**Hand-over after the customer visit: picking gantry for totes**

The customer trains warehouse staff and shows automated picking in its own hall. It wants a three-axis gantry robot built of aluminium profile, with a hand-fed roller track and a standing place for a laptop. We expect to build 20 a year.

**The job**
- Carry standard totes, 400 x 300 x 75 mm, up to 10 kg with the tote. The rim is 12 mm deep and stands out 12 mm. Under it, at each end, are two pockets 43 mm wide, 227 mm between middles.
- Serve a field of 1.4 x 1.4 m. The feed ends inside it and may take its own strip. Set-down surfaces lie 750 to 1,350 mm above the floor.
- Cross 1.4 m in 1.7 s or less, and lift 600 mm in 1.2 s or less.
- Pick up a tote that stands 5 mm out of place.
- Six totes wait on the feed, pushed along by hand at 850 to 1,000 mm height.
- Duty: 100 totes an hour, one shift a day, for five years.

**Safety**
- Emergency stops at the loading end and near the laptop.
- After an emergency stop or a power cut, horizontal motion ends within 0.3 m.
- No tote may fall when power or air fails.
- The customer supplies the barrier round the cell.

**The site**
- Clean, dry hall, 10 to 35 °C, with a concrete floor that may be drilled.
- Floor space 3.5 x 5 m with feed and laptop place; clear height 3.6 m.
- 230 V, 16 A single phase, and air at 6 bar.
- There is no crane. Everything is carried in and built up on site, so no single piece may exceed 30 kg.

**Our side**
We build machine frames from slotted profile and can order new profile sections. This volume carries no moulds or castings. Two fitters build each cell.

**Design reasoning**

**What the brief asks of the axes**

The strokes are 1,600 mm front to back (travel), 1,600 mm sideways (cross) and 800 mm up and down (lift). I estimate 30 kg moving on the lift with a full tote, 55 kg on the cross axis and 115 kg on travel. Normal ramps are 3 m/s², emergency ramps 5 m/s².

**1. A post frame that two people can carry in**

Four 160 x 80 posts, 1,800 long, stand on anchored steel plates. A post's section is about 4,700 mm², so it weighs 4,700 x 1,800 x 2.7e-6 = 23 kg.

An emergency stop pushes 115 x 5 = 575 N into the frame, or 144 N a post. A free-standing post would bend about 1.5 mm at its top. The 240 x 40 top beams reduce that, because each end has two screws 200 mm apart. A 40 mm high beam has room for one screw and would pivot on it.

**2. Both sides of the bridge are driven by one motor**

Driving one side only loses. With the carriage at the far side, 55 x 3 = 165 N acts about 1.9 m from the belt. That is about 310 N m, or nearly 1,000 N across the trolley's 319 mm roller base. Two motors would need electronic matching and could still twist the bridge after a fault.

Instead a 30 x 2.5 steel tube joins the two belt drives. At 10 N m its 1,850 mm length twists 0.0056 rad. The thin spline shafts at its two ends add about 0.01 rad, which makes about 0.4 mm at the belt. Slit clamp couplings grip at any angle, so the bridge is squared first and then locked.

The guides lie inside 80 x 80 housings: two 10 mm hardened shafts with eight grooved rollers per trolley. With the carriage at one side a housing carries about 770 N at mid-span and sags 1.6 mm if its ends are taken as free. The tote pockets leave 26 mm of height around the gripper's ledge, so this does not spoil a pick.

**3. Two bridge beams, because the load hangs low**

With the column down, a 3 m/s² travel ramp tips the carriage with about 77 N m. On one beam the roller rows are 66 mm apart: 77 / 0.066 / 4 = 290 N along each roller's axle. I allow 220 N for long life. Two beams 180 mm apart bring this part down to 77 / 0.18 / 8 = 53 N. A cross ramp adds up to 77 x 0.073 / (8 x (0.073² + 0.039²)) = 103 N, and weight 55 x 9.81 / 16 = 34 N. That makes 190 N before offsets, so the 220 N isn't shown to hold. The offsets, and the travel trolleys' rollers, have to be worked out before release; if the load is too high, the ramps must be gentler while the column is down.

Bridge beams and column share one 80 x 40 section, so one die serves three pieces.

**4. A rack for the lift, belts for the rest**

A belt lift needs a pulley and two idlers beside the column, and a torn belt would drop the load. A module 1.5 rack lies in the column's groove, and a 30-tooth pinion drives it. The column's eight rollers have a 304 mm base.

| Axis | Needed at 3 m/s² | Rated | Peak | Top speed |
|---|---|---|---|---|
| Travel | 115 x 3 = 345 N | 472 N | 838 N | 1.5 m/s |
| Cross | 55 x 3 = 165 N | 472 N | 838 N | 1.5 m/s |
| Lift | 30 x 12.8 = 384 N | 702 N | 889 N | 1.01 m/s |

Rotor inertia comes on top. All three motors are 750 W, 2.4 N m servos, with 5:1 gearboxes on the belts and 7:1 on the lift. The drives cap each output at 20 N m, because the couplings bear 21 N m. Belt pulleys have 15 teeth of 10 mm pitch.

**5. Fingers that hook, not squeeze**

Friction pads would need about 250 N a side on thin tote walls (10 x 14.8 / 2 / 0.3). Four ledges reach 11 mm under the rim instead and carry the weight by shape. Each rides on a twin 12 mm air slide that shuts with 102 N at 6 bar and latches until air opens it. The ledges are 37 mm wide in the 43 mm pockets. Their tapered noses draw in a tote that lies 7 mm off.

**6. Stopping, in three layers**

- A switch trips 2 mm beyond each stroke.
- Travel and cross then meet 136 J shock absorbers. The cross carriage brings 55 x 1.5² / 2 = 62 J, and the drive adds 838 N x 0.024 m = 20 J. On travel two absorbers share the stop, but with the carriage at one side the nearer one takes 78 x 1.5² / 2 = 88 J and half the drive's push. The rest is for the rotors.
- The lift has at least 30 mm before its rubber buffers.

Every servo has a spring brake. The lift's holds 3 x 7 / 0.0225 = 933 N against 294 N of weight.

**7. Feed, laptop place and controls**

The track is 30 x 2 aluminium tube in bought clips, with two roller lanes at 920 mm height. At the pick end, guides leave the tote 3 mm a side, and an end plate with a sensor sets the pick position. The laptop tray stands on a bought telescopic column, whose foot is held by four M10 floor anchors. Loose, the stand's 33 kg or so on a foot 420 mm deep would tip at a push of 33 x 9.81 x 0.21 / 1.05 = 65 N at desk height. If someone leans on it with 300 N, the two anchors that are pulled bear 300 x 1.05 / 0.38 / 2 = 414 N each, which is little for an M10 anchor in concrete. Drives and relay sit under a filtered hood outside the rear rails. Whether its 50 m³/h fan is enough in a 35 °C hall has to be worked out from the units' losses.

**8. Cables and air**

An 80 x 80 duct on the right top beam carries the travel chain, and a tray behind the bridge carries the cross chain. Their bend radii are about 127 and 113 mm, at least 12 times the thickest cable (9 mm). A spiral and a duct on the column take air and signals to the gripper.

**Making**

- **Profiles (6063-T6):** extruded, sawn, drilled and tapped. Core bores in the frame sections take M8 threads directly.
- **Blocks, plates and housings (6061-T6):** milled from plate. Pocket corners are rounded for the cutter, and dowels line up split bearing blocks.
- **Pulleys and belt clamps (7075-T6):** machined, as their teeth carry the drive force.
- **Rack and pinion (42CrMo4):** teeth cut, then induction-hardened.
- **Sheet parts (5052 and S235):** laser-cut; hood and chain hanger are also bent.
- **Wiper caps (PA12):** printed, since there is no mould.
- **Bought:** servos, gearboxes, couplings, belts, rollers, bearings, chains, air slides, valves, shock absorbers, roller lanes, tube clips and control units.

**Assembly**

1. Build the frame, sliding slot nuts in before the ends close. Square it and tighten the floor anchors.
2. Slide the guide shafts into the housings and roll the seats' lips tight. Add trolleys, end blocks and belts.
3. Join the left axis, the shaft and the right axis on supports just above the head plates, then lower them together and clamp them.
4. Add the bridge beams, tray and carriage.
5. Raise the column into its rollers from below, prop it, fit its cap and hang the gripper from it, then fit the lift drive.
6. Fit chains, tension the belts, square the bridge and lock the clamp couplings.
7. Set the fingers to a tote, add track and laptop stand, anchor the stand's foot to the floor, then add the cables.

**Service:** a cross belt comes out once its key is drawn from the slide. Travel rollers are reset through holes at the housing's mid-length. Felts are oiled through the wiper caps.

**Check against the brief**

| Target | Verdict |
|---|---|
| 10 kg | Met by the lift drive (384 of 702 N) and the air slides (10 x 14.8 / 4 = 37 of 500 N each); open for the guide rollers |
| Field 1.4 x 1.4 m | Met above 980 mm: 1.6 x 1.6 m; below that, the feed's strip leaves about 0.9 m of the width |
| Set-down 750 to 1,350 mm | Met: tote underside 683 to 1,483 mm |
| 1.4 m in 1.7 s | Met by calculation: 1.4 / 1.5 + 0.5 = 1.43 s |
| 600 mm lift in 1.2 s | Met by calculation: 0.6 / 1.01 + 1.01 / 3 = 0.93 s |
| Tote 5 mm off | 7 mm by geometry; to be tested |
| Six totes at 850 to 1,000 mm | Number and height met: seven, at 920 mm. Picking from a full row is missed until the next tote is kept 40 mm back from the one being picked |
| Stop within 0.3 m | 1.5² / (2 x 5) = 0.23 m; about 0.21 m on brakes alone, plus the way run while they close. That may take 0.09 / 1.5 = 0.06 s; if the brakes are slower, the top speed must come down; to be tested |
| Two emergency stops | Met: right front post and loading end |
| No dropped tote | Latched fingers and lift brake; to be tested |
| Floor 3.5 x 5 m, height 3.6 m | Floor met: about 3.1 x 4.4 m. Height met: about 3.2 m with the column up. The column goes in from below and gets its cap afterwards: the carriage's lowest wipers are 1,808 mm above the floor, which leaves 1,808 - 1,400 = 408 mm. Lowered in with its cap on, it would need 2,188 + 1,400 + 28 = 3,616 mm, which is 16 mm too much, and without it only 12 mm would be left |
| 230 V, 16 A; 6 bar | Met at rated load: 3 x 4.2 + 24 x 5 / 230 = 13.1 A; the drives' peaks of 12.6 A each must be checked against the breaker's curve. Air met: the slides are sized for 6 bar |
| Pieces under 30 kg | Met: about 23 kg |
| Five years' duty | Pace met: four lifts, two moves and two finger strokes take 4 x 1.13 + 2 x 1.57 + 2 x 0.4 = 8.5 s of 36 s. At most 3.2 m of each belt axis a tote, so 3,200 km; rollers estimated at 10,000 km, if their load proves right; to be tested |

**Trade-offs and open points**

- Below about 980 mm the gripper must keep off the track, which leaves a strip roughly 0.9 m wide beside it.
- The travel housings have an open 46 mm slot on top. That suits this clean hall, not a dusty one.
- A loaded column running away downward may not stop in its 30 mm. It then lands on the 40 mm drop buffer with up to 30 x 1.01² / 2 = 15 J, besides the rotor's energy and the drive's push. Whether the buffer bears this stays open: it has to be worked out, then tested, and a larger buffer fitted if it doesn't.
- The open fingers reach 28 mm past the tote's ends. Nothing on the track holds the next tote back, so whoever pushes the totes must leave that gap, and a row pushed from the loading end has none. The track needs a device that makes a 40 mm gap before the gripper comes down: 28 mm for the fingers, 5 mm for a tote out of place and 7 mm to spare.
- The lift's switch leads come down between the chain hanger and the tray's guard, which are 15 mm apart. They must be tied close to the hanger, or they catch on the guard as the carriage moves left.
- The cell has no guard of its own, so it may not run at speed until the customer's barrier is up. The barrier's gate needs a switch in the emergency-stop circuit; how the fitters then run the axes slowly with it open has to be worked out.

**An unwatched gate, totes that touch**

Two needs are still missed: a switch on the gate, with a way for the fitters to run the axes slowly while it is open, and a device that parts the waiting totes. The model that follows has neither, and it may not be released before both are put right.

design.py (build123d, millimetres) builds the pieces and their assembly, and ends with product, the parts list, where each made piece names the folder of its shop programs. Part 1 of 5:

FILE: design.py
"""Three-axis tote gantry of aluminium profiles, with its roller track and laptop stand."""
import math
from collections import defaultdict, namedtuple
from contextlib import contextmanager

from build123d import *


X, Y, Z = Vector(1, 0, 0), Vector(0, 1, 0), Vector(0, 0, 1)
BOTH = (-1, 1)
CUT = Mode.SUBTRACT

# Metric screws: pitch, clearance hole, counterbore
PITCH = {4: 0.7, 5: 0.8, 6: 1, 8: 1.25}
CLEAR = {4: 4.5, 5: 5.5, 6: 6.6, 8: 9}
COUNTERBORE = {4: 8, 5: 9.5, 6: 11, 8: 14.5}
LEAD_IN, PLAY, TIGHT = 0.5, 0.02, 0.012  # chamfer; what comes off a sliding pin; what a bearing seat is pressed by
DRILL_POINT = 140

# Profiles of line 8: 40 grid, slot 8, core bore for M8
GRID, LIP, CORE, KEY_HOLE, CORE_THREAD = 40, 4.5, 6.8, 7, 18
SLOT = [(4, -1), (4, LIP), (10, LIP), (10, 6.5), (4.25, 12.25)]  # half width, depth
SLOT_GRIP = 9  # what an M8x20 clamps on a slot nut
FASTENER_L, FASTENER_T, EARTH_WASHER_T = 18, 2, 2  # the steel plates that bridge a slot under a screw's head
LID_BARB, LID_WEB, PRY_HOLE, PRY_AT = 0.4, 1.2, 8, 15
STRIP_GAP = 25  # slot left open at each end of a cover strip

# Frame
POST_W, POST_D, POST_L, POST_LID = 160, 80, 1800, 76
SPAN_X, SPAN_Y = 2000, 2120
POST_X, REAR_Y = (SPAN_X + POST_W) / 2, POST_D + SPAN_Y
POST_CORES = [(x, y) for x in (-60, 60) for y in (-20, 20)]
FOOT_T, FOOT_D = 10, 140
ANCHORS = [(x, y) for x in (-60, 60) for y in (-55, 55)]
FRAME_TOP = FOOT_T + POST_L
BEAM_H, RAIL_H, LOW_RAIL_H = 240, 160, 80
BEAM_Z, SIDE_RAIL_Z, REAR_RAIL_Z, THIN_RAIL_Z, LOW_RAIL_Z = FRAME_TOP - BEAM_H / 2, 440, 1125, 920, 395
UPRIGHT_X, UPRIGHT_Z = -530, LOW_RAIL_Z + LOW_RAIL_H / 2
UPRIGHT_L = REAR_RAIL_Z - RAIL_H / 2 - UPRIGHT_Z
THIN_RAIL_L = SPAN_X / 2 - UPRIGHT_X - GRID / 2
HEAD_T, CHEEK_T = 20, 12
DUCT, DUCT_WALL, DUCT_LID, DUCT_PORT, DUCT_L, DUCT_CAP_T = 80, 2.5, 58, 35, 2196, 4
DUCT_X, DUCT_Y, DUCT_Z = POST_X + (POST_W + DUCT) / 2, POST_D + DUCT_CAP_T, BEAM_Z - 100
DUCT_SCREWS, DUCT_WINDOW = (100, 700, 1250, 2000), (1360, 1470)

# Belts: AT10 x 25 on pulleys of 15 teeth, 150 mm a turn
BELT_PITCH, BELT_W, PULLEY_TEETH, PULLEY_W = 10, 25, 15, 26
PITCH_R = BELT_PITCH * PULLEY_TEETH / (2 * math.pi)
TIP_R, LAND_R, BACK_R, ROOM_R = 20.5, 23, 25, 26.5
BEARING_BORE, BEARING_D, BEARING_W, RING_D = 20, 32, 7, 23.8  # ball bearing 6804
ROOM = PULLEY_W / 2 + 0.5  # from the belt's middle to the bearings
JOURNAL_R, BEARING_SEAT, IDLER_BORE = (BEARING_BORE + TIGHT) / 2, BEARING_D - TIGHT, 29  # m5 and N7 for the ring that turns; the ring that stands is a sliding fit
SPLINE_ROOT, SPLINE_D, SPLINE_KEY = 11, 14, 3  # ISO 14, 6 x 11 x 14
BLOCK_SCREWS = [(x, y) for x in (-31, 31) for y in (-31, 31)]
DOWEL_D, DOWEL_L, DOWEL_DEPTH = 4, 8, 4.5  # ISO 2338, m6 in H7
COVER_DOWELS, BELL_DOWELS = [(0, side * 32) for side in BOTH], [(side * 33, -side * 15) for side in BOTH]
SPLINES = {"Short": 100, "Stub": 130, "Cross": 150, "Travel": 185}
MUFF_D, MUFF_L, MUFF_SCREWS = 34, 50, [(11, 4, z) for z in (-18, -7, 7, 18)]  # clamp couplings grip at any angle, so that paired belts can be phased
AXLE_D, AXLE_THROW, AXLE_LEAN = 10, 4, 20  # the throw stretches a belt by up to 0.15 %; travel belts are set to 0.06 %, cross belts to 0.04 %
AXLE_X, AXLE_Y, _ = (Y * AXLE_THROW).rotate(Axis.Z, AXLE_LEAN)  # from an idler's middle to its axle's journals
END_FLOAT = 0.2

# Roller guides on 10 mm shafts
SHAFT_D, ROLLER_D, ROLLER_W, ROLLER_BORE, ROLLER_REACH = 10, 30, 14, 8, 18
PIN_THROW, PIN_FOOT_D, PIN_FOOT_L, PIN_TIP_D, PIN_TIP_L = 0.5, 10, 11, 6, 8
ROLLER_ROOM, SEAT_EASE = 19, 0.1  # a shaft slides into its seat with this ease; the seat's lips are then rolled tight on it from end to end
SHAFT_INSET = 1  # a shaft ends this far inside each end of its profile, so that the end pieces seat on the profile
CLAMP_L, CLAMP_W, CLAMP_T, CLAMP_GRIP, CLAMP_TEETH = 138, 41, 5, 7.3, 6  # six teeth hold each end of a belt
CLAMP_SCREWS = [(x, y) for x in (-65, -25, 25, 65) for y in (-16.5, 16.5)]
BELT_KEY_T, BELT_KEY_PLAY, BELT_KEY_X = 3, 0.4, 90  # with its key drawn out, a cross belt lifts over the clamp's teeth

# Travel: two axes, front to back, whose guides lie inside a housing that is slotted on top
AXIS, AXIS_L, AXIS_Y, END_L, END_GRIP = 80, 2420, -135, 105, 12
AXIS_Z, TRAVEL_PULLEY_Y = FRAME_TOP + HEAD_T + AXIS / 2, AXIS_Y - END_L / 2
AXIS_SHAFT_X = 31
AXIS_PORTS = [(x, y) for x in (-29, 29) for y in (-34, 34)]
TROLLEY_ENDS, TROLLEY_W, TROLLEY_TOP, NECK_TOP = (-140, 235), 44, 17, 42  # from the bridge's middle: it reaches back under the drives and the chain tray
TROLLEY_ROLLERS = [(x, side * (AXIS_SHAFT_X - ROLLER_REACH)) for x, side in zip((-112, -78, -17, 17, 78, 112, 173, 207), BOTH * 4)]
NECK_SCREWS = [(x, y) for x in (-95, 95) for y in (-17.5, 17.5)]
TROLLEY_WIPER_SCREWS = (-11.5, 11.5)
FLANGE_T, SPIGOT_L, FLANGE_SCREW = 20, 16, 30
COVER_L = 2 * (POST_X - AXIS / 2 - FLANGE_T) - 1
SYNC_JOINT_X, HUB_STUB, HUB_L, HUB_SPIGOT, SYNC_D, SYNC_WALL = 970, 28, 16, 20, 30, 2.5
HUB_X = SYNC_JOINT_X - 1 - HUB_STUB

# Cross: two belt axes side by side form the bridge
BRIDGE_Y, BRIDGE_GAUGE, BRIDGE_L, GUIDE_H = 500, 180, 2260, 80
END_PLATE_T = 18
BRIDGE_Z = AXIS_Z + NECK_TOP + END_PLATE_T
GUIDE_SHAFT_Y, GUIDE_SHAFT_Z, GUIDE_CORES = 15, -20, (-20, -60)  # from the middle of the guide's top face
ROLLER_Y = GUIDE_SHAFT_Y + ROLLER_REACH
CROSS_PULLEY_Z, CROSS_BLOCK_W, CROSS_BLOCK_H = 63, 44, 100  # the pulleys' height above the beam's underside
DRIVE_BLOCK, IDLER_BLOCK = (-55, 45), (-40, 40)  # from the pulley to the outer end and to the beam
CROSS_BLOCK_SCREWS = BLOCK_SCREWS + [(x, 8 - CROSS_PULLEY_Z) for x, y in BLOCK_SCREWS if y < 0]  # four round the pulley, two at the foot
SIDE_BLOCK_SCREW = 28
CROSS_JOINT, CROSS_LAND = 93, CROSS_PULLEY_Z + LAND_R - GUIDE_H  # from the rear belt to the clamp coupling; from a beam's top to its belt
BELT_KEY_Z = CROSS_LAND + BACK_R - LAND_R + BELT_KEY_T / 2
SLIDE_L, SLIDE_W, SLIDE_GAP, SLIDE_TOP = 200, 100, 2, 20
HOUSING_IN, HOUSING_LOW, HOUSING_SCREW_Y, WIPER_T, WIPER_SCREW_X, WIPER_SCREW_Y = 21, -38, 36, 6, 11.5, 42
Housing = namedtuple("Housing", "length rollers screws")
CROSS_HOUSING, LIFT_HOUSING = Housing(188, (-73, -39, 39, 73), (-56, 56)), Housing(148, (-42, 42), (-13, 13))  # the rollers and the housing's screws
CARRIAGE_X, WEB_H, WEB_L, WEB_GRIP = -40, 160, 260, 34
WEB_Z = BRIDGE_Z + GUIDE_H + SLIDE_TOP
BRACKET, BRACKET_LAND, BRACKET_REACH, BRACKET_SCREW, BRACKET_WALL = 80, 3, 60, 18, 6
BRACKET_FACE, CAP_PIN = (X + Y) * (BRACKET + BRACKET_LAND) / 2, 3
STRIPS = {"Cross": SPAN_X, "Side": SPAN_Y, "Bridge": 2 * POST_X - AXIS, "Web": WEB_L}  # the lengths of slot that are covered

# Lift: the column carries a rack, the carriage its pinion
COLUMN_X, COLUMN_Z, COLUMN_L = CARRIAGE_X - GRID / 2 - SLIDE_TOP, 1330, 1400
LIFT_PLATE, LIFT_WAIST = (-216, WEB_H - 1), (-68, 4)  # from the web's underside
# Eight rollers on a base of 304: with the column right down, each m/s2 of the cross axis puts 40 N along the axis of the lowest two
UPPER_HOUSING_Z, LOWER_HOUSING_Z, LIFT_SWITCH_Z, LIFT_SWITCH_Y = 78, -142, -40, 14
TONGUE_Y, TONGUE_W, TONGUE_H = 17, 16, 5  # the lift plate's tongue keeps the pinion square and central on the rack
LIFT_PLATE_SCREWS, LIFT_PLATE_GRIP = [(x, y) for x in (20, 140) for y in (-13, 13)], 5
MODULE, PINION_TEETH, PINION_W, BACKLASH = 1.5, 30, 15, 0.15
PINION_R, PINION_Z = MODULE * PINION_TEETH / 2, WEB_Z + WEB_H + 50
RACK_W, RACK_H, RACK_ENDS, RACK_GAPS = 14, 14, (COLUMN_Z - PINION_Z, COLUMN_Z + COLUMN_L - 1 - PINION_Z), range(-103, 95)  # counted from the pinion
RACK_BED, RACK_MOUTH, COLUMN_CAP_T = -RACK_H, (20, 4), 20  # the rack lies flush in a groove, whose mouth clears the pinion by 2.5 a side
RACK_SCREWS, RACK_SCREW_H = range(70, COLUMN_L, 180), 5
PINION_OUT = RACK_BED + RACK_H - MODULE + PINION_R
LIFT_HEAD_L, LIFT_HEAD_H, LIFT_HEAD_FEET = 125, 100, (0, 34)  # a key reaches both feet from below, between the slides
LIFT_COVER_SCREWS = [(x, y) for x in (-31, 10) for y in (-43, 43)]
WICK_D, WICK_L, WICK_Y = 6, 18, 15
HOSE_DUCT_Z, HOSE_DUCT_L, HOSE_DUCT_SCREWS = 1390, 1330, (60, 665, 1270)
HOSE_DUCT_W, HOSE_DUCT_D, HOSE_DUCT_WALL, HOSE_Y = 15, 30, 2, 8

# Servo drive lines: flange 80, pilot 70, bolt circle 90, shaft 19; gearbox pilot 60, bolt circle 70, shaft 20
DRIVE, BELL_L, SPLINE_IN_BELL, COUPLING_Z, GEARBOX_GRIP = 80, 80, 36, (12, 72), 30
GEARBOX_SCREWS = [(35 * math.cos(math.radians(20 + a)), 35 * math.sin(math.radians(20 + a))) for a in range(0, 360, 90)]
MOTOR_SCREWS = [(x * 45 / math.sqrt(2), y * 45 / math.sqrt(2)) for x in BOTH for y in BOTH]
STRAIGHT_L, ANGLE_Z, ANGLE_X, MOTOR_L, LONG_MOTOR_L = 103, 95, 80, 180, 215
HUB_SCREW = (14.5, 5, -14)  # the screw across the slit of a gearbox's input hub
SOCKET_X, SOCKET_BACK, PLUG_H, PLUG_L = 13, 20, 11, 55
SERVO_RATED, SERVO_RPM, GEAR_YIELD, PULLEY_TORQUE = 2.4, 3000, 0.94, 20
BELT_RATIO, LIFT_RATIO = 5, 7
TRAVEL, CROSS, LIFT, GRIP = (-160, 1440), (-695, 905), (-380, 420), (0, 20)  # strokes

# Ends of travel: the controller's limits end each stroke, and a switch trips 2 beyond
# Travel and cross then meet shock absorbers, whose brackets are the fixed stops, 1 before the stroke ends. The lift has 30 to brake in before its rubber buffers.
TRIP, OVERRUN = 2, 5
SHOCK_D, SHOCK_PITCH, SHOCK_L, SHOCK_OVERALL, SHOCK_STROKE, SHOCK_NUT = 25, 1.5, 110, 147, 25, 8
SHOCK_ROD, SHOCK_CAP_D, SHOCK_CAP = 8, 19, 9
SHOCK_REACH = SHOCK_STROKE - 1
SHOCK_NOSE = SHOCK_REACH + SHOCK_L - SHOCK_OVERALL
STOP_L, STOP_H, STOP_OUT, STOP_SCREWS, BUFFER_D, BUFFER, BUFFER_STUD, LIFT_BUFFER_X = 76, 47, 31, (-26, 0, 26), 25, 30, 10, 15
DROP_BUFFER_D, DROP_BUFFER_X = 40, 22  # it catches the loaded column on the lift head at full speed
STRIKER_X, STRIKER_Y, STRIKER_T, STRIKER_L, STRIKER_H, STRIKER_SCREWS = 70, 40, 20, 50, 45, (-14, 14)
SWITCH_L, SWITCH_GAP, HOLDER_W, HOLDER_T, HOLDER_SIDE_HOLE, CAM_L, CAM_T = 45, 1, 20, 16, 18, 30, 1

# Energy chains
LINK, LINK_H, LINK_W, LINK_IN, LINK_BAR, LINK_SCREW = 44, 35, 73, 57, 4, 18
Chain = namedtuple("Chain", "name lower bend upper resting")  # links in the lower run, hinges in the bend, links in the upper run, links that never lift
TRAVEL_CHAIN, CROSS_CHAIN = Chain("travel chain", 28, 9, 7, 11), Chain("cross chain", 12, 8, 12, 1)
SERVO_CABLES, CROSS_LANES, LIFT_LANES = (8, 9), (-23.5, -14.5), (3, 12.5)  # encoder and power: their sizes, and their places across a chain
SWITCH_LEAD, SWITCH_LANES, SWITCH_LAYERS, AIR_TUBE, AIR_LANE = 3.5, (-7.5, -3.5), (-2.5, 2.5), 6, 22
AIR_LAYER, GRIP_LAYER, GRIP_LEAD, STOP_LEAD = -3.5, 3.5, 6, 5  # the gripper's lead shares the air tube's lane
TRAVEL_CHAIN_Y, CROSS_CHAIN_X = 1432, -73
TRAY_Y, TRAY_L, TRAY_W, TRAY_T, TRAY_H = 692, 2240, 84, 2, 60
TRAY_GUARD = [(-660, 5), (-60, 5), (-60, 132), (-500, 132), (-500, 140), (-660, 140)]  # the sheet on its front wall
GUARD_SCREWS = [(x, 20) for x in (-580, -360, -140)]
TRAY_SCREWS = [(side * POST_X + x, -20) for side in BOTH for x in (-25, 25)]
TRAY_HOLES = TRAY_SCREWS + [(CROSS_CHAIN_X - LINK / 2, side * LINK_SCREW) for side in BOTH]
DRIVER_Y = TRAVEL_CHAIN_Y - LINK * (TRAVEL_CHAIN.lower - TRAVEL_CHAIN.upper + 0.5)
DRIVER_Z = DUCT_Z + DUCT / 2 + LINK_H + LINK / math.tan(math.pi / 2 / TRAVEL_CHAIN.bend)
DRIVER_SCREWS = (45, 68)
HANGER_X = CROSS_CHAIN_X - LINK * (CROSS_CHAIN.lower - CROSS_CHAIN.upper + 0.5) - CARRIAGE_X
HANGER_Z = BRIDGE_Z + TRAY_T + LINK_H + LINK / math.tan(math.pi / 2 / CROSS_CHAIN.bend) - WEB_Z
HANGER_Y, HANGER_T, HANGER_SPAN, HANGER_REACH, HANGER_FOOT = TRAY_Y - BRIDGE_Y - WEB_L / 2, 3, (-75, 20), 95, 10

# Gripper and tote (Euro size 400 x 300)
TOTE_L, TOTE_W, TOTE_H, TOTE_RIM, TOTE_Z = 400, 300, 75, 12, 1063
GRIPPER_X, GRIPPER_H, TOOL_PLATE_T, TOOL_PLATE_SCREW = -145, 120, 15, 36
GRIPPER_Z = COLUMN_Z - TOOL_PLATE_T - GRIPPER_H / 2
ARM_X, ARM_Y, ARM_Z, ARM_D, ARM_L, ARM_FLAT, ARM_SCREW = 115, 185, 1173, 30, 202, 14, 5
CYLINDER_W, CYLINDER_H, CYLINDER_BACK, TABLE_T, ROD_X, YOKE_Y, FINGER_T, PAD_T = 46, 22, -57, 8, 12, 17, 6, 2
CYLINDER_PORTS, PORT_OUT, MANIFOLD_PORTS, MANIFOLD_INLET = (-34, -48), 30, (26, 14), 13  # to close, to open
# A ledge reaches 11 under the rim. Its tapered nose draws in a tote that lies 7 off, and its flanks hold the tote's corner blocks within 1.5
FINGER_W, LEDGE_TIP, LEDGE_H, LEDGE_TAPER = 37, 4, 30, (6, 7)
VALVE_L, VALVE_H, VALVE_T = 90, 54, 30
HOOK_Z = TOTE_Z + TOTE_H - TOTE_RIM - ARM_Z

# Control panel
PANEL_X, PANEL_Z, PANEL_T, UNIT_Z, UNIT_EAR = (-425, 205), (400, 935), 5, 709, 15
PANEL_NOTCH, EARTH_STUDS = (-200, 518), [(-368, 590), (-175, 490)]
PANEL_SCREWS = [(-385, THIN_RAIL_Z), (165, THIN_RAIL_Z), (-160, LOW_RAIL_Z + 20), (165, LOW_RAIL_Z + 20)]
OUTLET_W, OUTLET_OUT, RISER_OUT, WINDOW_R = 70, 80, 55, 7  # the cables leave through a sealed entry in the hood's top, this far from the panel
TRAVEL_LANES, TRAVEL_SWITCH_LANES, STOP_LANES = [(-22, -14), (-10, -14)], [(8, -12), (13, -12)], [(2, -16), (24, -12)]
SENSOR_LANE, VALVE_LANE = (10, -20), (24, -28)
ENTRY_SCREWS = [(side * 24, 20) for side in BOTH]
HOOD_AT, HOOD_W, HOOD_H, HOOD_D, HOOD_T, HOOD_FLANGE, HOOD_NOTCH = (-155, UNIT_Z), 510, 338, 142, 2, 20, 56
HOOD_RELIEF, HOOD_SEAM = 4.5, 0.2
HOOD_SCREWS = [(x, side * (HOOD_H / 2 + 11)) for x in (-220, 220) for side in BOTH]
HOOD_VENTS, HOOD_VENT, FAN_DEPTH = {"Filter fan": (-180, -100), "Outlet filter": (170, 100)}, 92, 30
Unit = namedtuple("Unit", "places w h d")
UNITS = {"Servo drive": Unit((-215, -145, -75), 58, 180, 130), "Motion controller": Unit((0,), 70, 120, 90), "Safety relay": Unit((65,), 45, 110, 100),
         "Power supply": Unit((-288,), 50, 125, 110), "Mains unit": Unit((-368,), 72, 100, 75), "Valve unit": Unit((135,), 50, 110, 55)}
STOP_BUTTON_X, STOP_BUTTON_Z, STOP_BUTTON_SCREWS = 60, 940, 84

# Level roller track of 30 mm tube, along which totes are pushed by hand to the end plate
TUBE, TUBE_WALL, SLEEVE, SOCKET_L = 30, 2, 36, 40
TRACK_X, TRACK_Y, TRACK_W, TRACK_BAY, TRACK_Z, TRACK_L = -540, -330, 360, 1600, 900, 3240
TRACK_CROSS_Z, GUIDE_RISE, SHORT_GUIDE_L = 815, 60, 1610
BRACE_TOP, BRACE_FOOT, BRACE_OUT, BRACE_START = 846, 71, 45, 20
BRACE_ANGLE = math.degrees(math.atan2(BRACE_TOP - BRACE_FOOT, TRACK_BAY - 2 * BRACE_OUT))
BRACE_L = int(math.hypot(BRACE_TOP - BRACE_FOOT, TRACK_BAY - 2 * BRACE_OUT)) - 2 * BRACE_START
FENCE_T, FENCE_Z, FENCE_FLARE, FENCE_SPACER, GUIDE_CLAMP_W = 4, (22, 58, 78), 12, 16, 34  # its foot, the start of its flare, its top
FENCE_X = (GUIDE_CLAMP_W - TRACK_W) / 2 + FENCE_SPACER + FENCE_T
LANE_X = (FENCE_X + (TRACK_W - GUIDE_CLAMP_W) / 2) / 2  # the totes run here, with 3 of play a side
GUIDE_CLAMPS = (37 - TRACK_BAY, -TRACK_BAY / 2, 37, TRACK_BAY / 2, TRACK_BAY - 37)
LANE_TOP, LANE_PITCH, WAITING_TOTE_Y = 20, 44, -530
LANE_W, LANE_L, LANE_CHEEK, LANE_CHEEK_T, LANE_ROLLER_D, LANE_AXLE = TRACK_W - SLEEVE - 2, TRACK_BAY - 4, (-20, 8), 3, 36, 6
LANE_ROLLERS = [(0, LANE_PITCH * (k + 0.5), LANE_TOP - LANE_ROLLER_D / 2) for k in range(-18, 18)]
LANE_HOOKS = (-720, -28.5, 28.5, 720)  # the middle two straddle a guide clamp, so that the lane cannot shift
TOTE_STOP_W, TOTE_STOP_Z, TOTE_STOP_T, TOTE_STOP_SCREWS, SENSOR_Z = 200, (-14, 40), 6, [(side * 80, -4) for side in BOTH], 30
PICK_X, PICK_Y = TRACK_X + LANE_X, TRACK_Y + (TRACK_BAY + LANE_L - TOTE_L) / 2 - 1

# Laptop stand
STAND_AT, STAND_TURN, DESK_TILT, DESK_Z = (1378, -895), 36, 9.5, 1052
DESK_W, DESK_D, DESK_T, RIM_W, RIM_LOW, RIM_TOP, RIM_PORT = 644, 400, 6, 16, -8, 28, 20
PEDESTAL_TOP, PEDESTAL_SCREW, WEDGE_SCREW, DESK_SCREW, HANDLE_Y, HANDLE_OUT, HANDLE_DROP = 1028, 25, 60, 30, 150, 65, 22
STAND_FOOT, STAND_ANCHORS = (520, 420), [(x, y) for x in (-220, 220) for y in (-170, 170)]
KEYPAD_AT, KEYPAD_SCREW, HOOK_Y = (-215, -150), 30, -60


# ---------------------------------------------------------------- features

Bore = namedtuple("Bore", "kind at way d depth through pitch")
Recess = namedtuple("Recess", "face way depth")
CUTS = []  # every machined feature, in the order drawn


def seat(at, way=Z, across=None):
    """A place whose z points along way, and whose x along across."""
    return Location(Plane(origin=at, z_dir=way, x_dir=across))


def span(size, middle=0):
    return middle - size / 2, middle + size / 2


def level(points, z):
    return [(x, y, z) for x, y in points]


def block(x, y, z, mode=Mode.ADD):
    with Locations((sum(x) / 2, sum(y) / 2, sum(z) / 2)):
        Box(abs(x[1] - x[0]), abs(y[1] - y[0]), abs(z[1] - z[0]), mode=mode)


def rod(d, start, end, at=(0, 0, 0), way=Z, mode=Mode.ADD):
    with Locations(seat(Vector(at) + way * (start + end) / 2, way)):
        Cylinder(d / 2, abs(end - start), mode=mode)


def outline(points, plane=Plane.XY):
    with BuildSketch(plane) as sketch:
        with BuildLine():
            Polyline(*points, close=True)
        make_face()
    return sketch.sketch


def turned(points, mode=Mode.ADD):
    """Revolves an outline of (radius, z) about z."""
    revolve(outline(points, Plane.XZ), Axis.Z, mode=mode)


def mirrored(half):
    return half + [(-x, y) for x, y in reversed(half)]


def sink(kind, d, depth, way, points, shape, through=False, pitch=0):
    tool = Solid.revolve(Face(Wire.make_polygon([(r, 0, z) for r, z in [(0, 0), *shape]])), 360, Axis.Z)
    add([tool.moved(seat(at, way)) for at in points], mode=CUT)
    CUTS.extend(Bore(kind, Vector(at), way, d, depth, through, pitch) for at in points)


def point_of(d):
    return d / 2 / math.tan(math.radians(DRILL_POINT / 2))


def drill(d, depth, way, points):
    """Through holes in a wall of that depth."""
    sink("drill", d, depth, way, points, [(d / 2, 0), (d / 2, depth), (0, depth)], True)


def blind(d, depth, way, points):
    """Reamed holes for pins."""
    sink("drill", d, depth, way, points, [(d / 2, 0), (d / 2, depth), (0, depth + 0.3 * d)])


def spotface(d, depth, way, points):
    sink("flat", d, depth, way, points, [(d / 2, 0), (d / 2, depth), (0, depth)])


def fit(d, depth, way, points, through=False):
    """Reamed or bored seats with a lead-in."""
    sink("fit", d, depth, way, points, [(d / 2 + LEAD_IN, 0), (d / 2, LEAD_IN), (d / 2, depth), (0, depth)], through)


def dowel_holes(way, points):
    """Reamed, with the drill's run-out beyond."""
    r, floor = DOWEL_D / 2, DOWEL_DEPTH + 1.8
    sink("fit", DOWEL_D, DOWEL_DEPTH, way, points, [(r + LEAD_IN, 0), (r, LEAD_IN), (r, DOWEL_DEPTH), (r - 0.1, DOWEL_DEPTH), (r - 0.1, floor), (0, floor + point_of(DOWEL_D))])


def tap(m, depth, way, points, through=False, pitch=None):
    pitch = pitch or PITCH[m]
    core, floor = round(m - pitch + 0.01, 1), depth + 2 * pitch
    end = [(0, depth)] if through else [(core / 2, depth), (core / 2, floor), (0, floor + point_of(core))]
    sink("tap", m, depth, way, points, [(m / 2, 0), (m / 2, depth), *end], through, pitch)


def counterbore(m, depth, grip, way, points):
    """Screw holes through depth that leave grip under the head."""
    spotface(COUNTERBORE[m], depth - grip, way, points)
    drill(CLEAR[m], grip, way, [Vector(at) + way * (depth - grip) for at in points])


def countersink(m, depth, way, points):
    head, hole = 2.24 * m / 2, CLEAR[m] / 2  # ISO 10642
    sink("countersink", m, depth, way, points, [(head, 0), (hole, head - hole), (hole, depth), (0, depth)], True)


def recess(sketch, way, depth):
    extrude(sketch, amount=depth, dir=way, mode=CUT)
    CUTS.extend(Recess(face, way, depth) for face in sketch.faces())


def pocket(x, y, z, way, radius=0):
    """A rectangular pocket that a cutter enters along way."""
    size, middle = Vector(*(abs(b - a) for a, b in (x, y, z))), Vector(*(sum(s) / 2 for s in (x, y, z)))
    depth = abs(size.dot(way))
    plane = Plane(origin=middle - way * depth / 2, z_dir=way, x_dir=Y if way.X else X)
    with BuildSketch(plane) as mouth:
        Rectangle(abs(size.dot(plane.x_dir)), abs(size.dot(plane.y_dir)))
        if radius:
            fillet(mouth.vertices(), radius)
    recess(mouth.sketch, way, depth)


# ---------------------------------------------------------------- extruded sections

def slots(places):
    """T-slots at (x, y, angle); at angle 0 a slot opens toward -y."""
    with Locations([Location((x, y), angle) for x, y, angle in places]):
        Polygon(*mirrored(SLOT), align=None, mode=CUT)


def holes(d, points):
    with Locations(points):
        Circle(d / 2, mode=CUT)


def void(x, y, radius=2):
    with Locations((sum(x) / 2, sum(y) / 2)):
        RectangleRounded(x[1] - x[0], y[1] - y[0], radius, mode=CUT)


def lid_mouth(width, y):
    """The rebate and throat that take a lid, in the face at y."""
    Polygon(*mirrored([(width / 2, y - 1), (width / 2, y + 2), (width / 2 - 2, y + 2), (width / 2 - 2, y + 11)]), align=None, mode=CUT)


def cells(height, every=False):
    """The heights of a profile's slots and core bores: the outer two, or all."""
    rows = [GRID * (k + 0.5) - height / 2 for k in range(height // GRID)]
    return rows if every else sorted({rows[0], rows[-1]})


def beam_section(height, every=False):
    rows = cells(height, every)
    with BuildSketch() as section:
        RectangleRounded(GRID, height, 4)
        slots([(side * GRID / 2, y, side * 90) for side in BOTH for y in rows] + [(0, -height / 2, 0), (0, height / 2, 180)])
        holes(CORE, [(0, y) for y in rows])
        for low, high in zip(rows, rows[1:]):  # chambers
            count = math.ceil((high - low - 24) / 60)
            step = (high - low - 24) / count
            for k in range(count):
                void(span(31), span(step - 4, low + 12 + step * (k + 0.5)))
    return section.sketch


def post_section():
    with BuildSketch() as section:
        RectangleRounded(POST_W, POST_D, 4)
        slots([(x, math.copysign(POST_D / 2, y), 180 * (y > 0)) for x, y in POST_CORES] + [(math.copysign(POST_W / 2, x), y, math.copysign(90, x)) for x, y in POST_CORES])
        holes(CORE, POST_CORES)
        lid_mouth(POST_LID, -POST_D / 2)
        void(span(90), (-30, 0))  # cable channel and chambers
        void(span(90), (5, 35))
        for side in BOTH:
            void(span(26, side * 62.5), span(11))
    return section.sketch


def lid_section(width):
    """Its barbs are ramped both ways: the lid bows as it snaps in or is prised off."""
    throat = width / 2 - 2
    leg = [(throat - 0.1, 2), (throat - 0.1, 9.9), (throat + LID_BARB, 10.6), (throat + LID_BARB, 11), (throat - 0.5, 13), (throat - 1.5, 13), (throat - 1.5, LID_WEB)]
    with BuildSketch() as section:
        Polygon(*mirrored([(width / 2 - 0.5, 0), (width / 2 - 0.5, 2), *leg]), align=None)
    return section.sketch


def duct_section():
    inner = DUCT / 2 - DUCT_WALL
    with BuildSketch() as section:
        RectangleRounded(DUCT, DUCT, 3)
        void(span(2 * inner), span(60), 1)
        void(span(60), (0, inner), 1)
        lid_mouth(DUCT_LID, -DUCT / 2)
        holes(3.3, [(x * DUCT_PORT, y * DUCT_PORT) for x in BOTH for y in BOTH])
    return section.sketch


def axis_section(ease=0):
    with BuildSketch() as section:
        RectangleRounded(AXIS, AXIS, 3)
        slots([(side * AXIS / 2, y, side * 90) for side in BOTH for y in cells(AXIS)])
        Polygon(*mirrored([(20, -34), (24.5, -29.5), (24.5, -14), (29, -9.5), (29, 9.5), (24.5, 14), (24.5, 29.5), (23, 31), (23, 41)]), align=None, mode=CUT)  # trolley room
        holes(SHAFT_D + 2 * ease, [(side * AXIS_SHAFT_X, 0) for side in BOTH])
        holes(4.2, AXIS_PORTS)
    return section.sketch


def guide_section(ease=0):
    """Bridge beams and column: the top face lies at y = 0."""
    with BuildSketch() as section:
        with Locations((0, -GUIDE_H / 2)):
            RectangleRounded(GRID, GUIDE_H, 1.5)
        slots([(side * GRID / 2, GUIDE_CORES[1], side * 90) for side in BOTH] + [(0, -GUIDE_H, 0)])
        with Locations((-RACK_W / 2, RACK_BED)):  # the rack's groove
            Rectangle(RACK_W + 0.4, RACK_H, align=Align.MIN, mode=CUT)
        void(span(RACK_MOUTH[0]), span(2 * RACK_MOUTH[1]), 0.5)
        holes(CORE, [(0, y) for y in GUIDE_CORES])
        void(span(30), span(13, -GUIDE_H / 2))  # the belt's way back
        for side in BOTH:
            void(span(6, side * GRID / 2), span(20, GUIDE_SHAFT_Z), 1)
        holes(SHAFT_D + 2 * ease, [(side * GUIDE_SHAFT_Y, GUIDE_SHAFT_Z) for side in BOTH])
    return section.sketch


def rim_section():
    """The desk's rim: its outer face lies at x = 0."""
    with BuildSketch() as section:
        with Locations((RIM_W / 2, (RIM_LOW + RIM_TOP) / 2)):
            RectangleRounded(RIM_W, RIM_TOP - RIM_LOW, 2)
        void((-2, 5), (6, 14), 1)
        void((RIM_W - 6, RIM_W + 2), (-0.1, DESK_T), 0.4)
        holes(4.2, [(RIM_W / 2, RIM_PORT)])
    return section.sketch


def tube_section(d, wall):
    with BuildSketch() as section:
        Circle(d / 2)
        Circle(d / 2 - wall, mode=CUT)
    return section.sketch


def tap_ends(m, depth, length, points):
    tap(m, depth, Z, level(points, 0))
    tap(m, depth, -Z, level(points, length))


# ---------------------------------------------------------------- frame

def post(cross_rails, leads=()):
    """A post with key holes for the screws of the rails (height, middle) that meet it, and a way through for leads at (x, z)."""
    heights = lambda rails: [z + y - FOOT_T for height, z in rails for y in cells(height)]
    with BuildPart() as piece:
        extrude(post_section(), amount=POST_L)
        for side in BOTH:
            drill(KEY_HOLE, 36, -X * side, [(side * POST_W / 2, GRID / 2, z) for z in heights(cross_rails)])
            drill(KEY_HOLE, 36, -Y * side, [(x, side * POST_D / 2, z) for x in cells(POST_W) for z in heights([(BEAM_H, BEAM_Z), (RAIL_H, SIDE_RAIL_Z)])])
            for x, z in leads:
                drill(KEY_HOLE, 36, -Y * side, [(x, side * POST_D / 2, z - FOOT_T)])
        tap(8, CORE_THREAD, Z, level(POST_CORES, 0))
        tap(8, 14, -Z, level(POST_CORES, POST_L))
    return piece.part


def make_front_post():
    return post([(BEAM_H, BEAM_Z)], [(STOP_BUTTON_X, STOP_BUTTON_Z)])


def make_rear_post():
    return post([(BEAM_H, BEAM_Z), (RAIL_H, REAR_RAIL_Z), (GRID, THIN_RAIL_Z), (LOW_RAIL_H, LOW_RAIL_Z)])


def lid(width, length, pry_at=PRY_AT):
    with BuildPart() as piece:
        extrude(lid_section(width), amount=length)
        drill(PRY_HOLE, LID_WEB, Y, [(0, 0, pry_at)])  # a screwdriver prises it off here
    return piece.part


def make_post_lid():
    return lid(POST_LID, POST_L)


def beam(height, length, down=(), across=()):
    """A profile tapped at both ends, with key holes down through it at z, and across it at (y, z)."""
    with BuildPart() as piece:
        extrude(beam_section(height), amount=length)
        for z in down:
            for side in BOTH:
                drill(KEY_HOLE, height / 2, -Y * side, [(0, side * height / 2, z)])
        for y, z in across:
            drill(KEY_HOLE, GRID, X, [(-GRID / 2, y, z)])
        tap_ends(8, CORE_THREAD, length, [(0, y) for y in cells(height)])
    return piece.part


def make_cross_beam():
    return beam(BEAM_H, SPAN_X)


def make_side_beam():
    return beam(BEAM_H, SPAN_Y)


def make_side_rail():
    return beam(RAIL_H, SPAN_Y)


def make_rear_rail():
    return beam(RAIL_H, SPAN_X, down=[UPRIGHT_X + SPAN_X / 2])


def make_low_rail():
    return beam(LOW_RAIL_H, SPAN_X, down=[UPRIGHT_X + SPAN_X / 2])


def make_thin_rail():
    return beam(GRID, THIN_RAIL_L)


def make_upright():
    return beam(GRID, UPRIGHT_L, across=[(0, THIN_RAIL_Z - UPRIGHT_Z)])


def make_cover_strip(name):
    with BuildPart() as piece:
        extrude(outline(mirrored([(4, 0.3), (4, LIP), (4.4, LIP), (3.8, 7), (3.2, 7), (3.2, 1.3)])), amount=STRIPS[name] - 2 * STRIP_GAP, dir=Z)
    return piece.part


def make_fastening_plate():
    """It lies behind a slot's lips, z = 0, with its rib between them; the slot runs along y."""
    with BuildPart() as piece:
        block(span(19), span(FASTENER_L), (0, FASTENER_T))
        block(span(7.8), span(FASTENER_L), (0.5 - LIP, 0))
        Hole(8.4 / 2)
    return piece.part


def make_foot_plate():
    with BuildPart() as piece:
        with BuildSketch():
            RectangleRounded(POST_W, FOOT_D, 6)
        extrude(amount=FOOT_T)
        drill(11, FOOT_T, Z, level(ANCHORS, 0))
        countersink(8, FOOT_T, Z, level(POST_CORES, 0))
    return piece.part


def make_floor_anchor():
    with BuildPart() as piece:
        rod(10, -FOOT_T, 13)
        with BuildSketch():
            RegularPolygon(8, 6, major_radius=False)
        extrude(amount=8)
    return piece.part


def make_head_plate():
    top, cheek = HEAD_T + GRID, AXIS / 2 + CHEEK_T
    with BuildPart() as piece:
        block(span(POST_W), span(POST_D), (0, top))
        pocket((-POST_W / 2, AXIS / 2), span(POST_D), (HEAD_T, top), -Z)
        pocket((cheek, POST_W / 2), span(POST_D), (HEAD_T, top), -Z)
        counterbore(8, HEAD_T, 8, -Z, level(POST_CORES, HEAD_T))
        counterbore(8, CHEEK_T, SLOT_GRIP, -X, [(cheek, y, HEAD_T + GRID / 2) for y in cells(POST_D)])
    return piece.part


def duct_ports():
    return [(x * DUCT_PORT, y * DUCT_PORT) for x in BOTH for y in BOTH]


def make_cable_duct():
    with BuildPart() as piece:
        extrude(duct_section(), amount=DUCT_L)
        pocket((-DUCT / 2, DUCT_WALL + 0.5 - DUCT / 2), span(DUCT_LID), DUCT_WINDOW, X, WINDOW_R)  # the cables rise into the chain
        drill(CLEAR[5], DUCT_WALL, -Y, [(0, DUCT / 2, z) for z in DUCT_SCREWS])
        drill(CLEAR[5], DUCT_WALL, X, [(-DUCT / 2, side * LINK_SCREW, TRAVEL_CHAIN_Y - LINK / 2 - DUCT_Y) for side in BOTH])
        tap_ends(4, 10, DUCT_L, duct_ports())
    return piece.part


def make_duct_lid():
    return lid(DUCT_LID, DUCT_L, DUCT_L - PRY_AT)


def duct_cap(window):
    with BuildPart() as piece:
        with BuildSketch():
            RectangleRounded(DUCT, DUCT, 3)
            holes(CLEAR[4], duct_ports())
            if window:
                void(span(24), span(64), 6)
        extrude(amount=DUCT_CAP_T)
    return piece.part


def make_duct_cap():
    return duct_cap(False)


def make_duct_outlet():
    return duct_cap(True)


def make_panel():
    with BuildPart() as piece:
        with BuildSketch():
            with Locations((sum(PANEL_X) / 2, sum(PANEL_Z) / 2)):
                RectangleRounded(PANEL_X[1] - PANEL_X[0], PANEL_Z[1] - PANEL_Z[0], 4)
            void((PANEL_X[0] - 20, PANEL_NOTCH[0]), (PANEL_Z[0] - 20, PANEL_NOTCH[1]), 10)
            holes(CLEAR[5], PANEL_SCREWS)
        extrude(amount=PANEL_T)
        tap(5, PANEL_T, -Z, level(EARTH_STUDS + [(HOOD_AT[0] + x, HOOD_AT[1] + y) for x, y in HOOD_SCREWS], PANEL_T), through=True)
        tap(5, PANEL_T, -Z, [(x, HOOD_AT[1] + HOOD_H / 2 + y, PANEL_T) for x, y in ENTRY_SCREWS], through=True)
        tap(5, PANEL_T, -Z, [(x, UNIT_Z + y, PANEL_T) for unit in UNITS.values() for x in unit.places for y in span(unit.h + 2 * UNIT_EAR)], through=True)
    return piece.part


def make_hood():
    """Its front lies at z = 0. The mains unit, the cable entry and two filters fill its openings, and sealant its corner seams."""
    t, wide, high = HOOD_T, HOOD_W / 2, HOOD_H / 2
    with BuildPart() as piece:
        with BuildSketch(Plane.YZ) as hat:
            Polygon((0, 0), (high, 0), (high, HOOD_D - t), (high + HOOD_FLANGE, HOOD_D - t), (high + HOOD_FLANGE, HOOD_D), (high - t, HOOD_D), (high - t, t), (0, t), align=None)
            for corner, radius in (((high, 0), 2 * t), ((high - t, t), t), ((high - t, HOOD_D), 2 * t), ((high, HOOD_D - t), t)):
                fillet(hat.vertices().sort_by_distance(corner)[0], radius)
            mirror(about=Plane.YZ)
        extrude(amount=wide - HOOD_RELIEF, both=True)
        with BuildSketch(Plane.XZ) as sides:
            Polygon((0, 0), (wide, 0), (wide, HOOD_D - 1), (wide - t, HOOD_D - 1), (wide - t, t), (0, t), align=None)
            for corner, radius in (((wide, 0), 2 * t), ((wide - t, t), t)):
                fillet(sides.vertices().sort_by_distance(corner)[0], radius)
            mirror(about=Plane.YZ)
        extrude(amount=high - HOOD_RELIEF, both=True)
        for side in BOTH:  # top and bottom lap over the sides
            block(span(HOOD_W), (side * (high - t), side * high), (HOOD_RELIEF, HOOD_D - HOOD_RELIEF))
            block((side * (wide - t), side * wide), span(HOOD_H - 2 * (t + HOOD_SEAM)), (HOOD_RELIEF, HOOD_D - 1))
        block((-wide, t - wide), span(HOOD_NOTCH), (HOOD_D - HOOD_NOTCH, HOOD_D), CUT)
        for x, y in HOOD_VENTS.values():
            block(span(HOOD_VENT, x), span(HOOD_VENT, y), (0, t), CUT)
        with BuildSketch(Plane.XZ):  # open toward the panel, so that the hood comes off over the cables
            with Locations((-HOOD_AT[0], HOOD_D)):
                RectangleRounded(OUTLET_W, 2 * OUTLET_OUT, WINDOW_R)
        extrude(amount=HOOD_H, dir=Y, mode=CUT)
        drill(CLEAR[5], t, -Z, level(HOOD_SCREWS, HOOD_D))
    return piece.part


def grommet(w, h, wall):
    """It lines a window in a wall that lies under z = 0."""
    with BuildPart() as piece:
        for lip, low, high, mode in ((3, 0, 1.5, Mode.ADD), (0, -wall, 0, Mode.ADD), (0.6, -wall - 1.5, -wall, Mode.ADD), (-1, -wall - 1.5, 1.5, CUT)):
            with BuildSketch(Plane.XY.offset(low)):
                RectangleRounded(w + 2 * lip, h + 2 * lip, WINDOW_R + lip)
            extrude(amount=high - low, mode=mode)
    return piece.part


def chain_cables():
    """The size and place of each electric cable in a chain."""
    servo = [(d, (across, 0)) for lanes in (CROSS_LANES, LIFT_LANES) for d, across in zip(SERVO_CABLES, lanes)]
    return servo + [(SWITCH_LEAD, (across, over)) for across in SWITCH_LANES for over in SWITCH_LAYERS] + [(GRIP_LEAD, (AIR_LANE, GRIP_LAYER))]


def make_cable_entry():
    """It stands on the panel, y = 0, and grips each cable; the hood's top slides into its groove, under z = 0."""
    fixed = [*zip(SERVO_CABLES, TRAVEL_LANES), *[(SWITCH_LEAD, at) for at in (*TRAVEL_SWITCH_LANES, SENSOR_LANE)], *[(STOP_LEAD, at) for at in (*STOP_LANES, VALVE_LANE)]]
    with BuildPart() as piece:
        with BuildSketch(Plane.XY.offset(-4)):
            RectangleRounded(OUTLET_W - 0.4, 2 * OUTLET_OUT - 0.4, WINDOW_R)
            split(bisect_by=Plane.XZ, keep=Keep.BOTTOM)
        extrude(amount=16)
        for lip in ((-4, -HOOD_T - 0.3), (0.3, 3)):
            block(span(OUTLET_W + 8), (6, OUTLET_OUT + 4), lip)
        block(span(OUTLET_W - 0.4), (0, 3), (12, 28))
        drill(CLEAR[5], 3, Y, [(x, 0, z) for x, z in ENTRY_SCREWS])
        for d, (across, over) in chain_cables() + fixed:
            rod(d, -4, 12, (across, RISER_OUT + over, 0), mode=CUT)
    return piece.part


def make_vent_filter(depth):
    """A louvred grille over a filter mat. It snaps into the hood, whose wall lies under z = 0, and reaches that deep."""
    with BuildPart() as piece:
        block(span(HOOD_VENT + 20), span(HOOD_VENT + 20), (0, 10))
        chamfer(piece.edges().group_by(Axis.Z)[-1], 3)
        block(span(HOOD_VENT - 0.4), span(HOOD_VENT - 0.4), (-depth, 0))
        block(span(HOOD_VENT + 1), span(20), (-HOOD_T - 2, -HOOD_T - 0.1))
        with GridLocations(0, 11, 1, 8):
            block(span(HOOD_VENT - 6), span(6), (4, 10), CUT)
    return piece.part


def make_duct_grommet():
    return grommet(DUCT_LID, DUCT_WINDOW[1] - DUCT_WINDOW[0], DUCT_WALL)


def make_cable_bow():
    with BuildPart() as piece:
        block(span(14), (10, 100), (0, 88))
        block(span(14), (13, 97), (0, 85), CUT)
        block(span(14), (-8, 10), (0, 3))
        drill(CLEAR[5], 3, -Z, [(0, 0, 3)])
    return piece.part


def make_earth_lug():
    with BuildPart() as piece:
        rod(10, 0, 1)
        block((0, 20), span(5), (0, 1))
        rod(5, 10, 20, (0, 0, 3), X)
        Hole(2.65)
    return piece.part


def make_spacer(d, length):
    with BuildPart() as piece:
        rod(d, 0, length)
        Hole(2.65)
    return piece.part


def make_panel_unit(name):
    """A bought control unit: case, mounting ears, terminals on top and underneath, cooling slots."""
    _, w, h, d = UNITS[name]
    with BuildPart() as piece:
        block(span(w), span(h), (0, d))
        block(span(w), span(h + 3 * UNIT_EAR), (0, 3))
        block(span(w - 4), span(h + 16), (18, d - 6))
        with Locations([(0, y, 0) for y in range(-30, 31, 12)]):
            block(span(w - 12), span(4), (d - 2, d), CUT)
        drill(CLEAR[5], 3, -Z, [(0, y, 3) for y in span(h + 2 * UNIT_EAR)])
        if name == "Mains unit":  # its inlet and isolator stand out through the hood's side
            block((-w / 2 - 8, 0), span(HOOD_NOTCH - 0.6), (0, HOOD_NOTCH - 0.3))
            block((-w / 2 - 8, 6 - w / 2), span(30), (4, 26), CUT)
            rod(22, -w / 2 - 20, 0, (0, 0, 41), X)
    return piece.part


def make_stop_button():
    with BuildPart() as piece:
        block(span(68), span(68), (0, 53))
        block(span(24), span(100), (0, 3))
        turned([(0, 53), (14, 53), (14, 72), (20, 72), (20, 82), (12, 88), (0, 88)])
        drill(CLEAR[5], 3, -Z, [(0, y, 3) for y in span(STOP_BUTTON_SCREWS)])
    return piece.part


# ---------------------------------------------------------------- guides

def guide_shaft(length):
    with BuildPart() as piece:
        rod(SHAFT_D, SHAFT_INSET, length - SHAFT_INSET)
    return piece.part


def make_travel_guide_shaft():
    return guide_shaft(AXIS_L)


def make_cross_guide_shaft():
    return guide_shaft(BRIDGE_L)


def make_lift_guide_shaft():
    return guide_shaft(COLUMN_L)


def make_roller():
    with BuildPart() as piece:
        rod(ROLLER_D, *span(ROLLER_W - 2))
        rod(13, *span(ROLLER_W))
        Torus(ROLLER_REACH, SHAFT_D / 2 + 0.04, mode=CUT)
        Hole(ROLLER_BORE / 2)
    return piece.part


def make_roller_pin():
    """The roller's seat lies on z; both journals lie off it, so that turning the pin takes up the play."""
    low, high = span(ROLLER_W)
    with BuildPart() as piece:
        rod(ROLLER_BORE - PLAY, low, high)
        rod(PIN_FOOT_D - PLAY, low - PIN_FOOT_L, low, (PIN_THROW, 0, 0))
        rod(PIN_TIP_D - PLAY, high, high + PIN_TIP_L, (PIN_THROW, 0, 0))
        chamfer(piece.edges().group_by(Axis.Z)[-1], LEAD_IN)
        pocket(span(12), span(2.2), (low - PIN_FOOT_L, low - PIN_FOOT_L + 2), Z)
    return piece.part


def pin_seats(points, z, top):
    """The two reamed seats of each roller pin, for rollers at height z in a piece that ends at top."""
    foot = z - ROLLER_W / 2 - PIN_FOOT_L
    fit(PIN_FOOT_D, PIN_FOOT_L, Z, [(x + PIN_THROW, y, foot) for x, y in points], through=True)
    fit(PIN_TIP_D, top - z - ROLLER_W / 2, Z, [(x + PIN_THROW, y, z + ROLLER_W / 2) for x, y in points], through=True)


def roller_housing(kind):
    outer, cheek = SLIDE_W / 2, SLIDE_GAP - GUIDE_SHAFT_Z - ROLLER_W / 2
    near, far = min(map(abs, kind.rollers)) - ROLLER_ROOM, max(kind.rollers) + ROLLER_ROOM
    over_rollers = max(kind.screws) > near
    with BuildPart() as piece:
        block(span(kind.length), (HOUSING_IN, outer), (HOUSING_LOW, SLIDE_GAP))
        for end in BOTH:
            pocket((end * near, end * far), (HOUSING_IN, outer - 1.4), span(ROLLER_W + 0.1, GUIDE_SHAFT_Z), Y, 4.5)
        pin_seats([(x, ROLLER_Y) for x in kind.rollers], GUIDE_SHAFT_Z, SLIDE_GAP)
        tap(4, outer - ROLLER_Y - 4, -Y, [(x + PIN_THROW, outer, HOUSING_LOW + PIN_FOOT_L / 2) for x in kind.rollers], through=True)
        tap(6, cheek if over_rollers else 13, -Z, [(x, HOUSING_SCREW_Y, SLIDE_GAP) for x in kind.screws], through=over_rollers)
        for end in BOTH:
            tap(4, 8, -X * end, [(end * kind.length / 2, WIPER_SCREW_Y, GUIDE_SHAFT_Z - end * WIPER_SCREW_X)])
    return piece.part


def make_cross_roller_housing():
    return roller_housing(CROSS_HOUSING)


def make_lift_roller_housing():
    return roller_housing(LIFT_HOUSING)


def make_wiper_cap():
    """It lies on a housing's end, z = 0; the shaft runs along z."""
    with BuildPart() as piece:
        block(span(36), (HOUSING_IN, SLIDE_W / 2), (0, WIPER_T))
        block(span(12), (HOUSING_IN, 33), (0, 4), CUT)
        countersink(4, WIPER_T, -Z, [(WIPER_SCREW_X, WIPER_SCREW_Y, WIPER_T)])
        drill(2, WIPER_T, -Z, [(0, 28, WIPER_T)])  # oil hole
    return piece.part


def make_wiper_felt():
    with BuildPart() as piece:
        with BuildSketch():
            with Locations((0, 25.5)):
                Rectangle(12, 15)
            holes(SHAFT_D - 0.2, [(0, GUIDE_SHAFT_Y)])
        extrude(amount=4)
    return piece.part

def make_stop_bracket():
    with BuildPart() as piece:
        block(span(STOP_L), (-12, STOP_H), (0, STOP_H))
        counterbore(8, STOP_H, SLOT_GRIP, -Z, [(x, 0, STOP_H) for x in STOP_SCREWS])
        tap(SHOCK_D, STOP_L, -X, [(STOP_L / 2, STOP_OUT, STOP_OUT)], through=True, pitch=SHOCK_PITCH)
    return piece.part


def make_striker():
    with BuildPart() as piece:
        block(span(STRIKER_T), span(STRIKER_L), (-STRIKER_H, 0))
        tap(8, 15, -Z, [(0, y, 0) for y in STRIKER_SCREWS])
    return piece.part


def make_shock_absorber():
    """Its bracket's face, the fixed stop, lies at z = 0; the button sinks into the bracket's bore."""
    with BuildPart() as piece:
        rod(SHOCK_D, SHOCK_NOSE - SHOCK_L, SHOCK_NOSE)
        rod(SHOCK_ROD, SHOCK_NOSE - 2 * SHOCK_ROD - SHOCK_STROKE, SHOCK_NOSE, mode=CUT)
    return piece.part


def make_shock_plunger():
    with BuildPart() as piece:
        rod(SHOCK_ROD - PLAY, SHOCK_NOSE - 2 * SHOCK_ROD, SHOCK_REACH)
        rod(SHOCK_CAP_D, SHOCK_REACH - SHOCK_CAP, SHOCK_REACH)
        chamfer(piece.edges().group_by(Axis.Z)[-1], 0.3 * SHOCK_CAP)
    return piece.part


def make_buffer(d, m):
    with BuildPart() as piece:
        turned([(0, -BUFFER_STUD), (m / 2, -BUFFER_STUD), (m / 2, 0), (d / 2, 0), (d / 2, BUFFER - 2), (d / 2 - 2, BUFFER), (0, BUFFER)])
    return piece.part


def make_switch_holder():
    with BuildPart() as piece:
        block(span(HOLDER_W), (-12, STOP_OUT + 10), (0, HOLDER_T))
        counterbore(8, HOLDER_T, SLOT_GRIP, -Z, [(0, 0, HOLDER_T)])
        tap(8, HOLDER_T, -Z, [(0, STOP_OUT, HOLDER_T)], through=True, pitch=1)
        tap(8, HOLDER_W, -X, [(HOLDER_W / 2, HOLDER_SIDE_HOLE, HOLDER_T / 2)], through=True, pitch=1)
    return piece.part


def make_limit_switch():
    with BuildPart() as piece:
        rod(8, -SWITCH_L, 0)
    return piece.part


def make_switch_cam():
    with BuildPart() as piece:
        block(span(CAM_L), span(8), (0, CAM_T))
    return piece.part


# ---------------------------------------------------------------- belt drives

def spline_section(play=0):
    with BuildSketch() as section:
        Circle((SPLINE_ROOT - play) / 2)
        for angle in (0, 60, 120):
            Rectangle(SPLINE_D, SPLINE_KEY - play, rotation=angle)
        Circle((SPLINE_D - play) / 2, mode=Mode.INTERSECT)
    return section.sketch


def make_spline_shaft(name):
    with BuildPart() as piece:
        extrude(spline_section(0.04), amount=SPLINES[name])
    return piece.part


def make_clamp_coupling():
    with BuildPart() as piece:
        rod(MUFF_D, *span(MUFF_L))
        Hole((SPLINE_D - 0.04) / 2)
        chamfer(piece.edges().filter_by(GeomType.CIRCLE), LEAD_IN)
        block((0, MUFF_D), span(2), span(MUFF_L), CUT)
        for at in MUFF_SCREWS:
            for d, start, end in ((9, 0, 20), (CLEAR[5], -4, 0), (5, -20, -4)):
                rod(d, start, end, at, Y, CUT)
    return piece.part


def tooth_gaps(z):
    with BuildSketch(Plane.XY.offset(z)) as gaps:  # AT10
        with PolarLocations(0, PULLEY_TEETH):
            Polygon((TIP_R - 0.4, -2.7), (LAND_R + 1, -4.4), (LAND_R + 1, 4.4), (TIP_R - 0.4, 2.7), align=None)
        fillet([v for v in gaps.vertices() if math.hypot(v.X, v.Y) < LAND_R], 1.6)
    return gaps.sketch


def wheel_blank(radius, width=PULLEY_W):
    """A wheel with a bearing journal on each side; a narrow one runs out to them in cones."""
    half = [(radius, width / 2), (11.5 + (PULLEY_W - width) / 2, width / 2), (11.5, ROOM), (JOURNAL_R, ROOM), (JOURNAL_R, ROOM + BEARING_W - LEAD_IN), (JOURNAL_R - LEAD_IN, ROOM + BEARING_W), (0, ROOM + BEARING_W)]
    return [(r, -z) for r, z in reversed(half)] + half


def make_drive_pulley():
    with BuildPart() as piece:
        turned(wheel_blank(LAND_R))
        for side in BOTH:
            recess(tooth_gaps(side * PULLEY_W / 2), -Z * side, PULLEY_W / 2)
        extrude(spline_section(), amount=ROOM + BEARING_W, both=True, mode=CUT)
    return piece.part


def make_idler_pulley():
    with BuildPart() as piece:
        rod(2 * LAND_R, *span(PULLEY_W))
        Hole(IDLER_BORE / 2)
        for side in BOTH:
            fit(BEARING_SEAT, BEARING_W, -Z * side, [(0, 0, side * PULLEY_W / 2)])
            recess(tooth_gaps(side * PULLEY_W / 2), -Z * side, PULLEY_W / 2)
    return piece.part


def axle_blank():
    collar, end = PULLEY_W / 2 - BEARING_W, ROOM - END_FLOAT
    half = [(11.5, collar), (BEARING_BORE / 2, collar), (BEARING_BORE / 2, end - LEAD_IN), (BEARING_BORE / 2 - LEAD_IN, end), (0, end)]
    return [(r, -z) for r, z in reversed(half)] + half


def make_tension_axle():
    end = CROSS_BLOCK_W / 2
    with BuildPart() as piece:
        rod(AXLE_D - PLAY, -end, end, (0, AXLE_THROW, 0))
        chamfer(piece.edges().filter_by(GeomType.CIRCLE), LEAD_IN)
        turned(axle_blank())
        pocket(span(3 * AXLE_D), span(2.2, AXLE_THROW), (end - 2, end), -Z)
    return piece.part


def belt(centres, phase):
    """The belt round pulleys at x = 0 and x = centres; its two ends butt in the clamp. A tooth lies at x = phase in the upper run."""
    wrap = math.pi * PITCH_R

    def spot(s, r):
        s %= 2 * (centres + wrap)
        back, s = divmod(s, centres + wrap)
        angle = max(s - centres, 0) / PITCH_R
        x, y = min(s, centres) + r * math.sin(angle), r * math.cos(angle)
        return (centres - x, -y) if back else (x, y)

    land = LAND_R + 0.05
    teeth = [spot(phase + k * BELT_PITCH + s, r) for k in range(round(2 * (centres + wrap) / BELT_PITCH)) for s, r in ((-3.6, land), (-2.5, TIP_R), (2.5, TIP_R), (3.6, land))]
    with BuildSketch() as back:
        with Locations((centres / 2, 0)):
            SlotCenterToCenter(centres, 2 * BACK_R)
    with BuildPart() as piece:
        extrude(Face(back.wire(), [Wire.make_polygon(teeth)]).moved(Pos(0, 0, -BELT_W / 2)), amount=BELT_W, dir=Z, clean=False)
    return piece.part


TRAVEL_BELT = AXIS_L + END_L, (BRIDGE_Y - TRAVEL_PULLEY_Y) % BELT_PITCH
CROSS_BELT = BRIDGE_L + DRIVE_BLOCK[1] + IDLER_BLOCK[1], (BRIDGE_L / 2 + DRIVE_BLOCK[1] - CARRIAGE_X) % BELT_PITCH


def make_travel_belt():
    return belt(*TRAVEL_BELT)


def make_cross_belt():
    return belt(*CROSS_BELT)
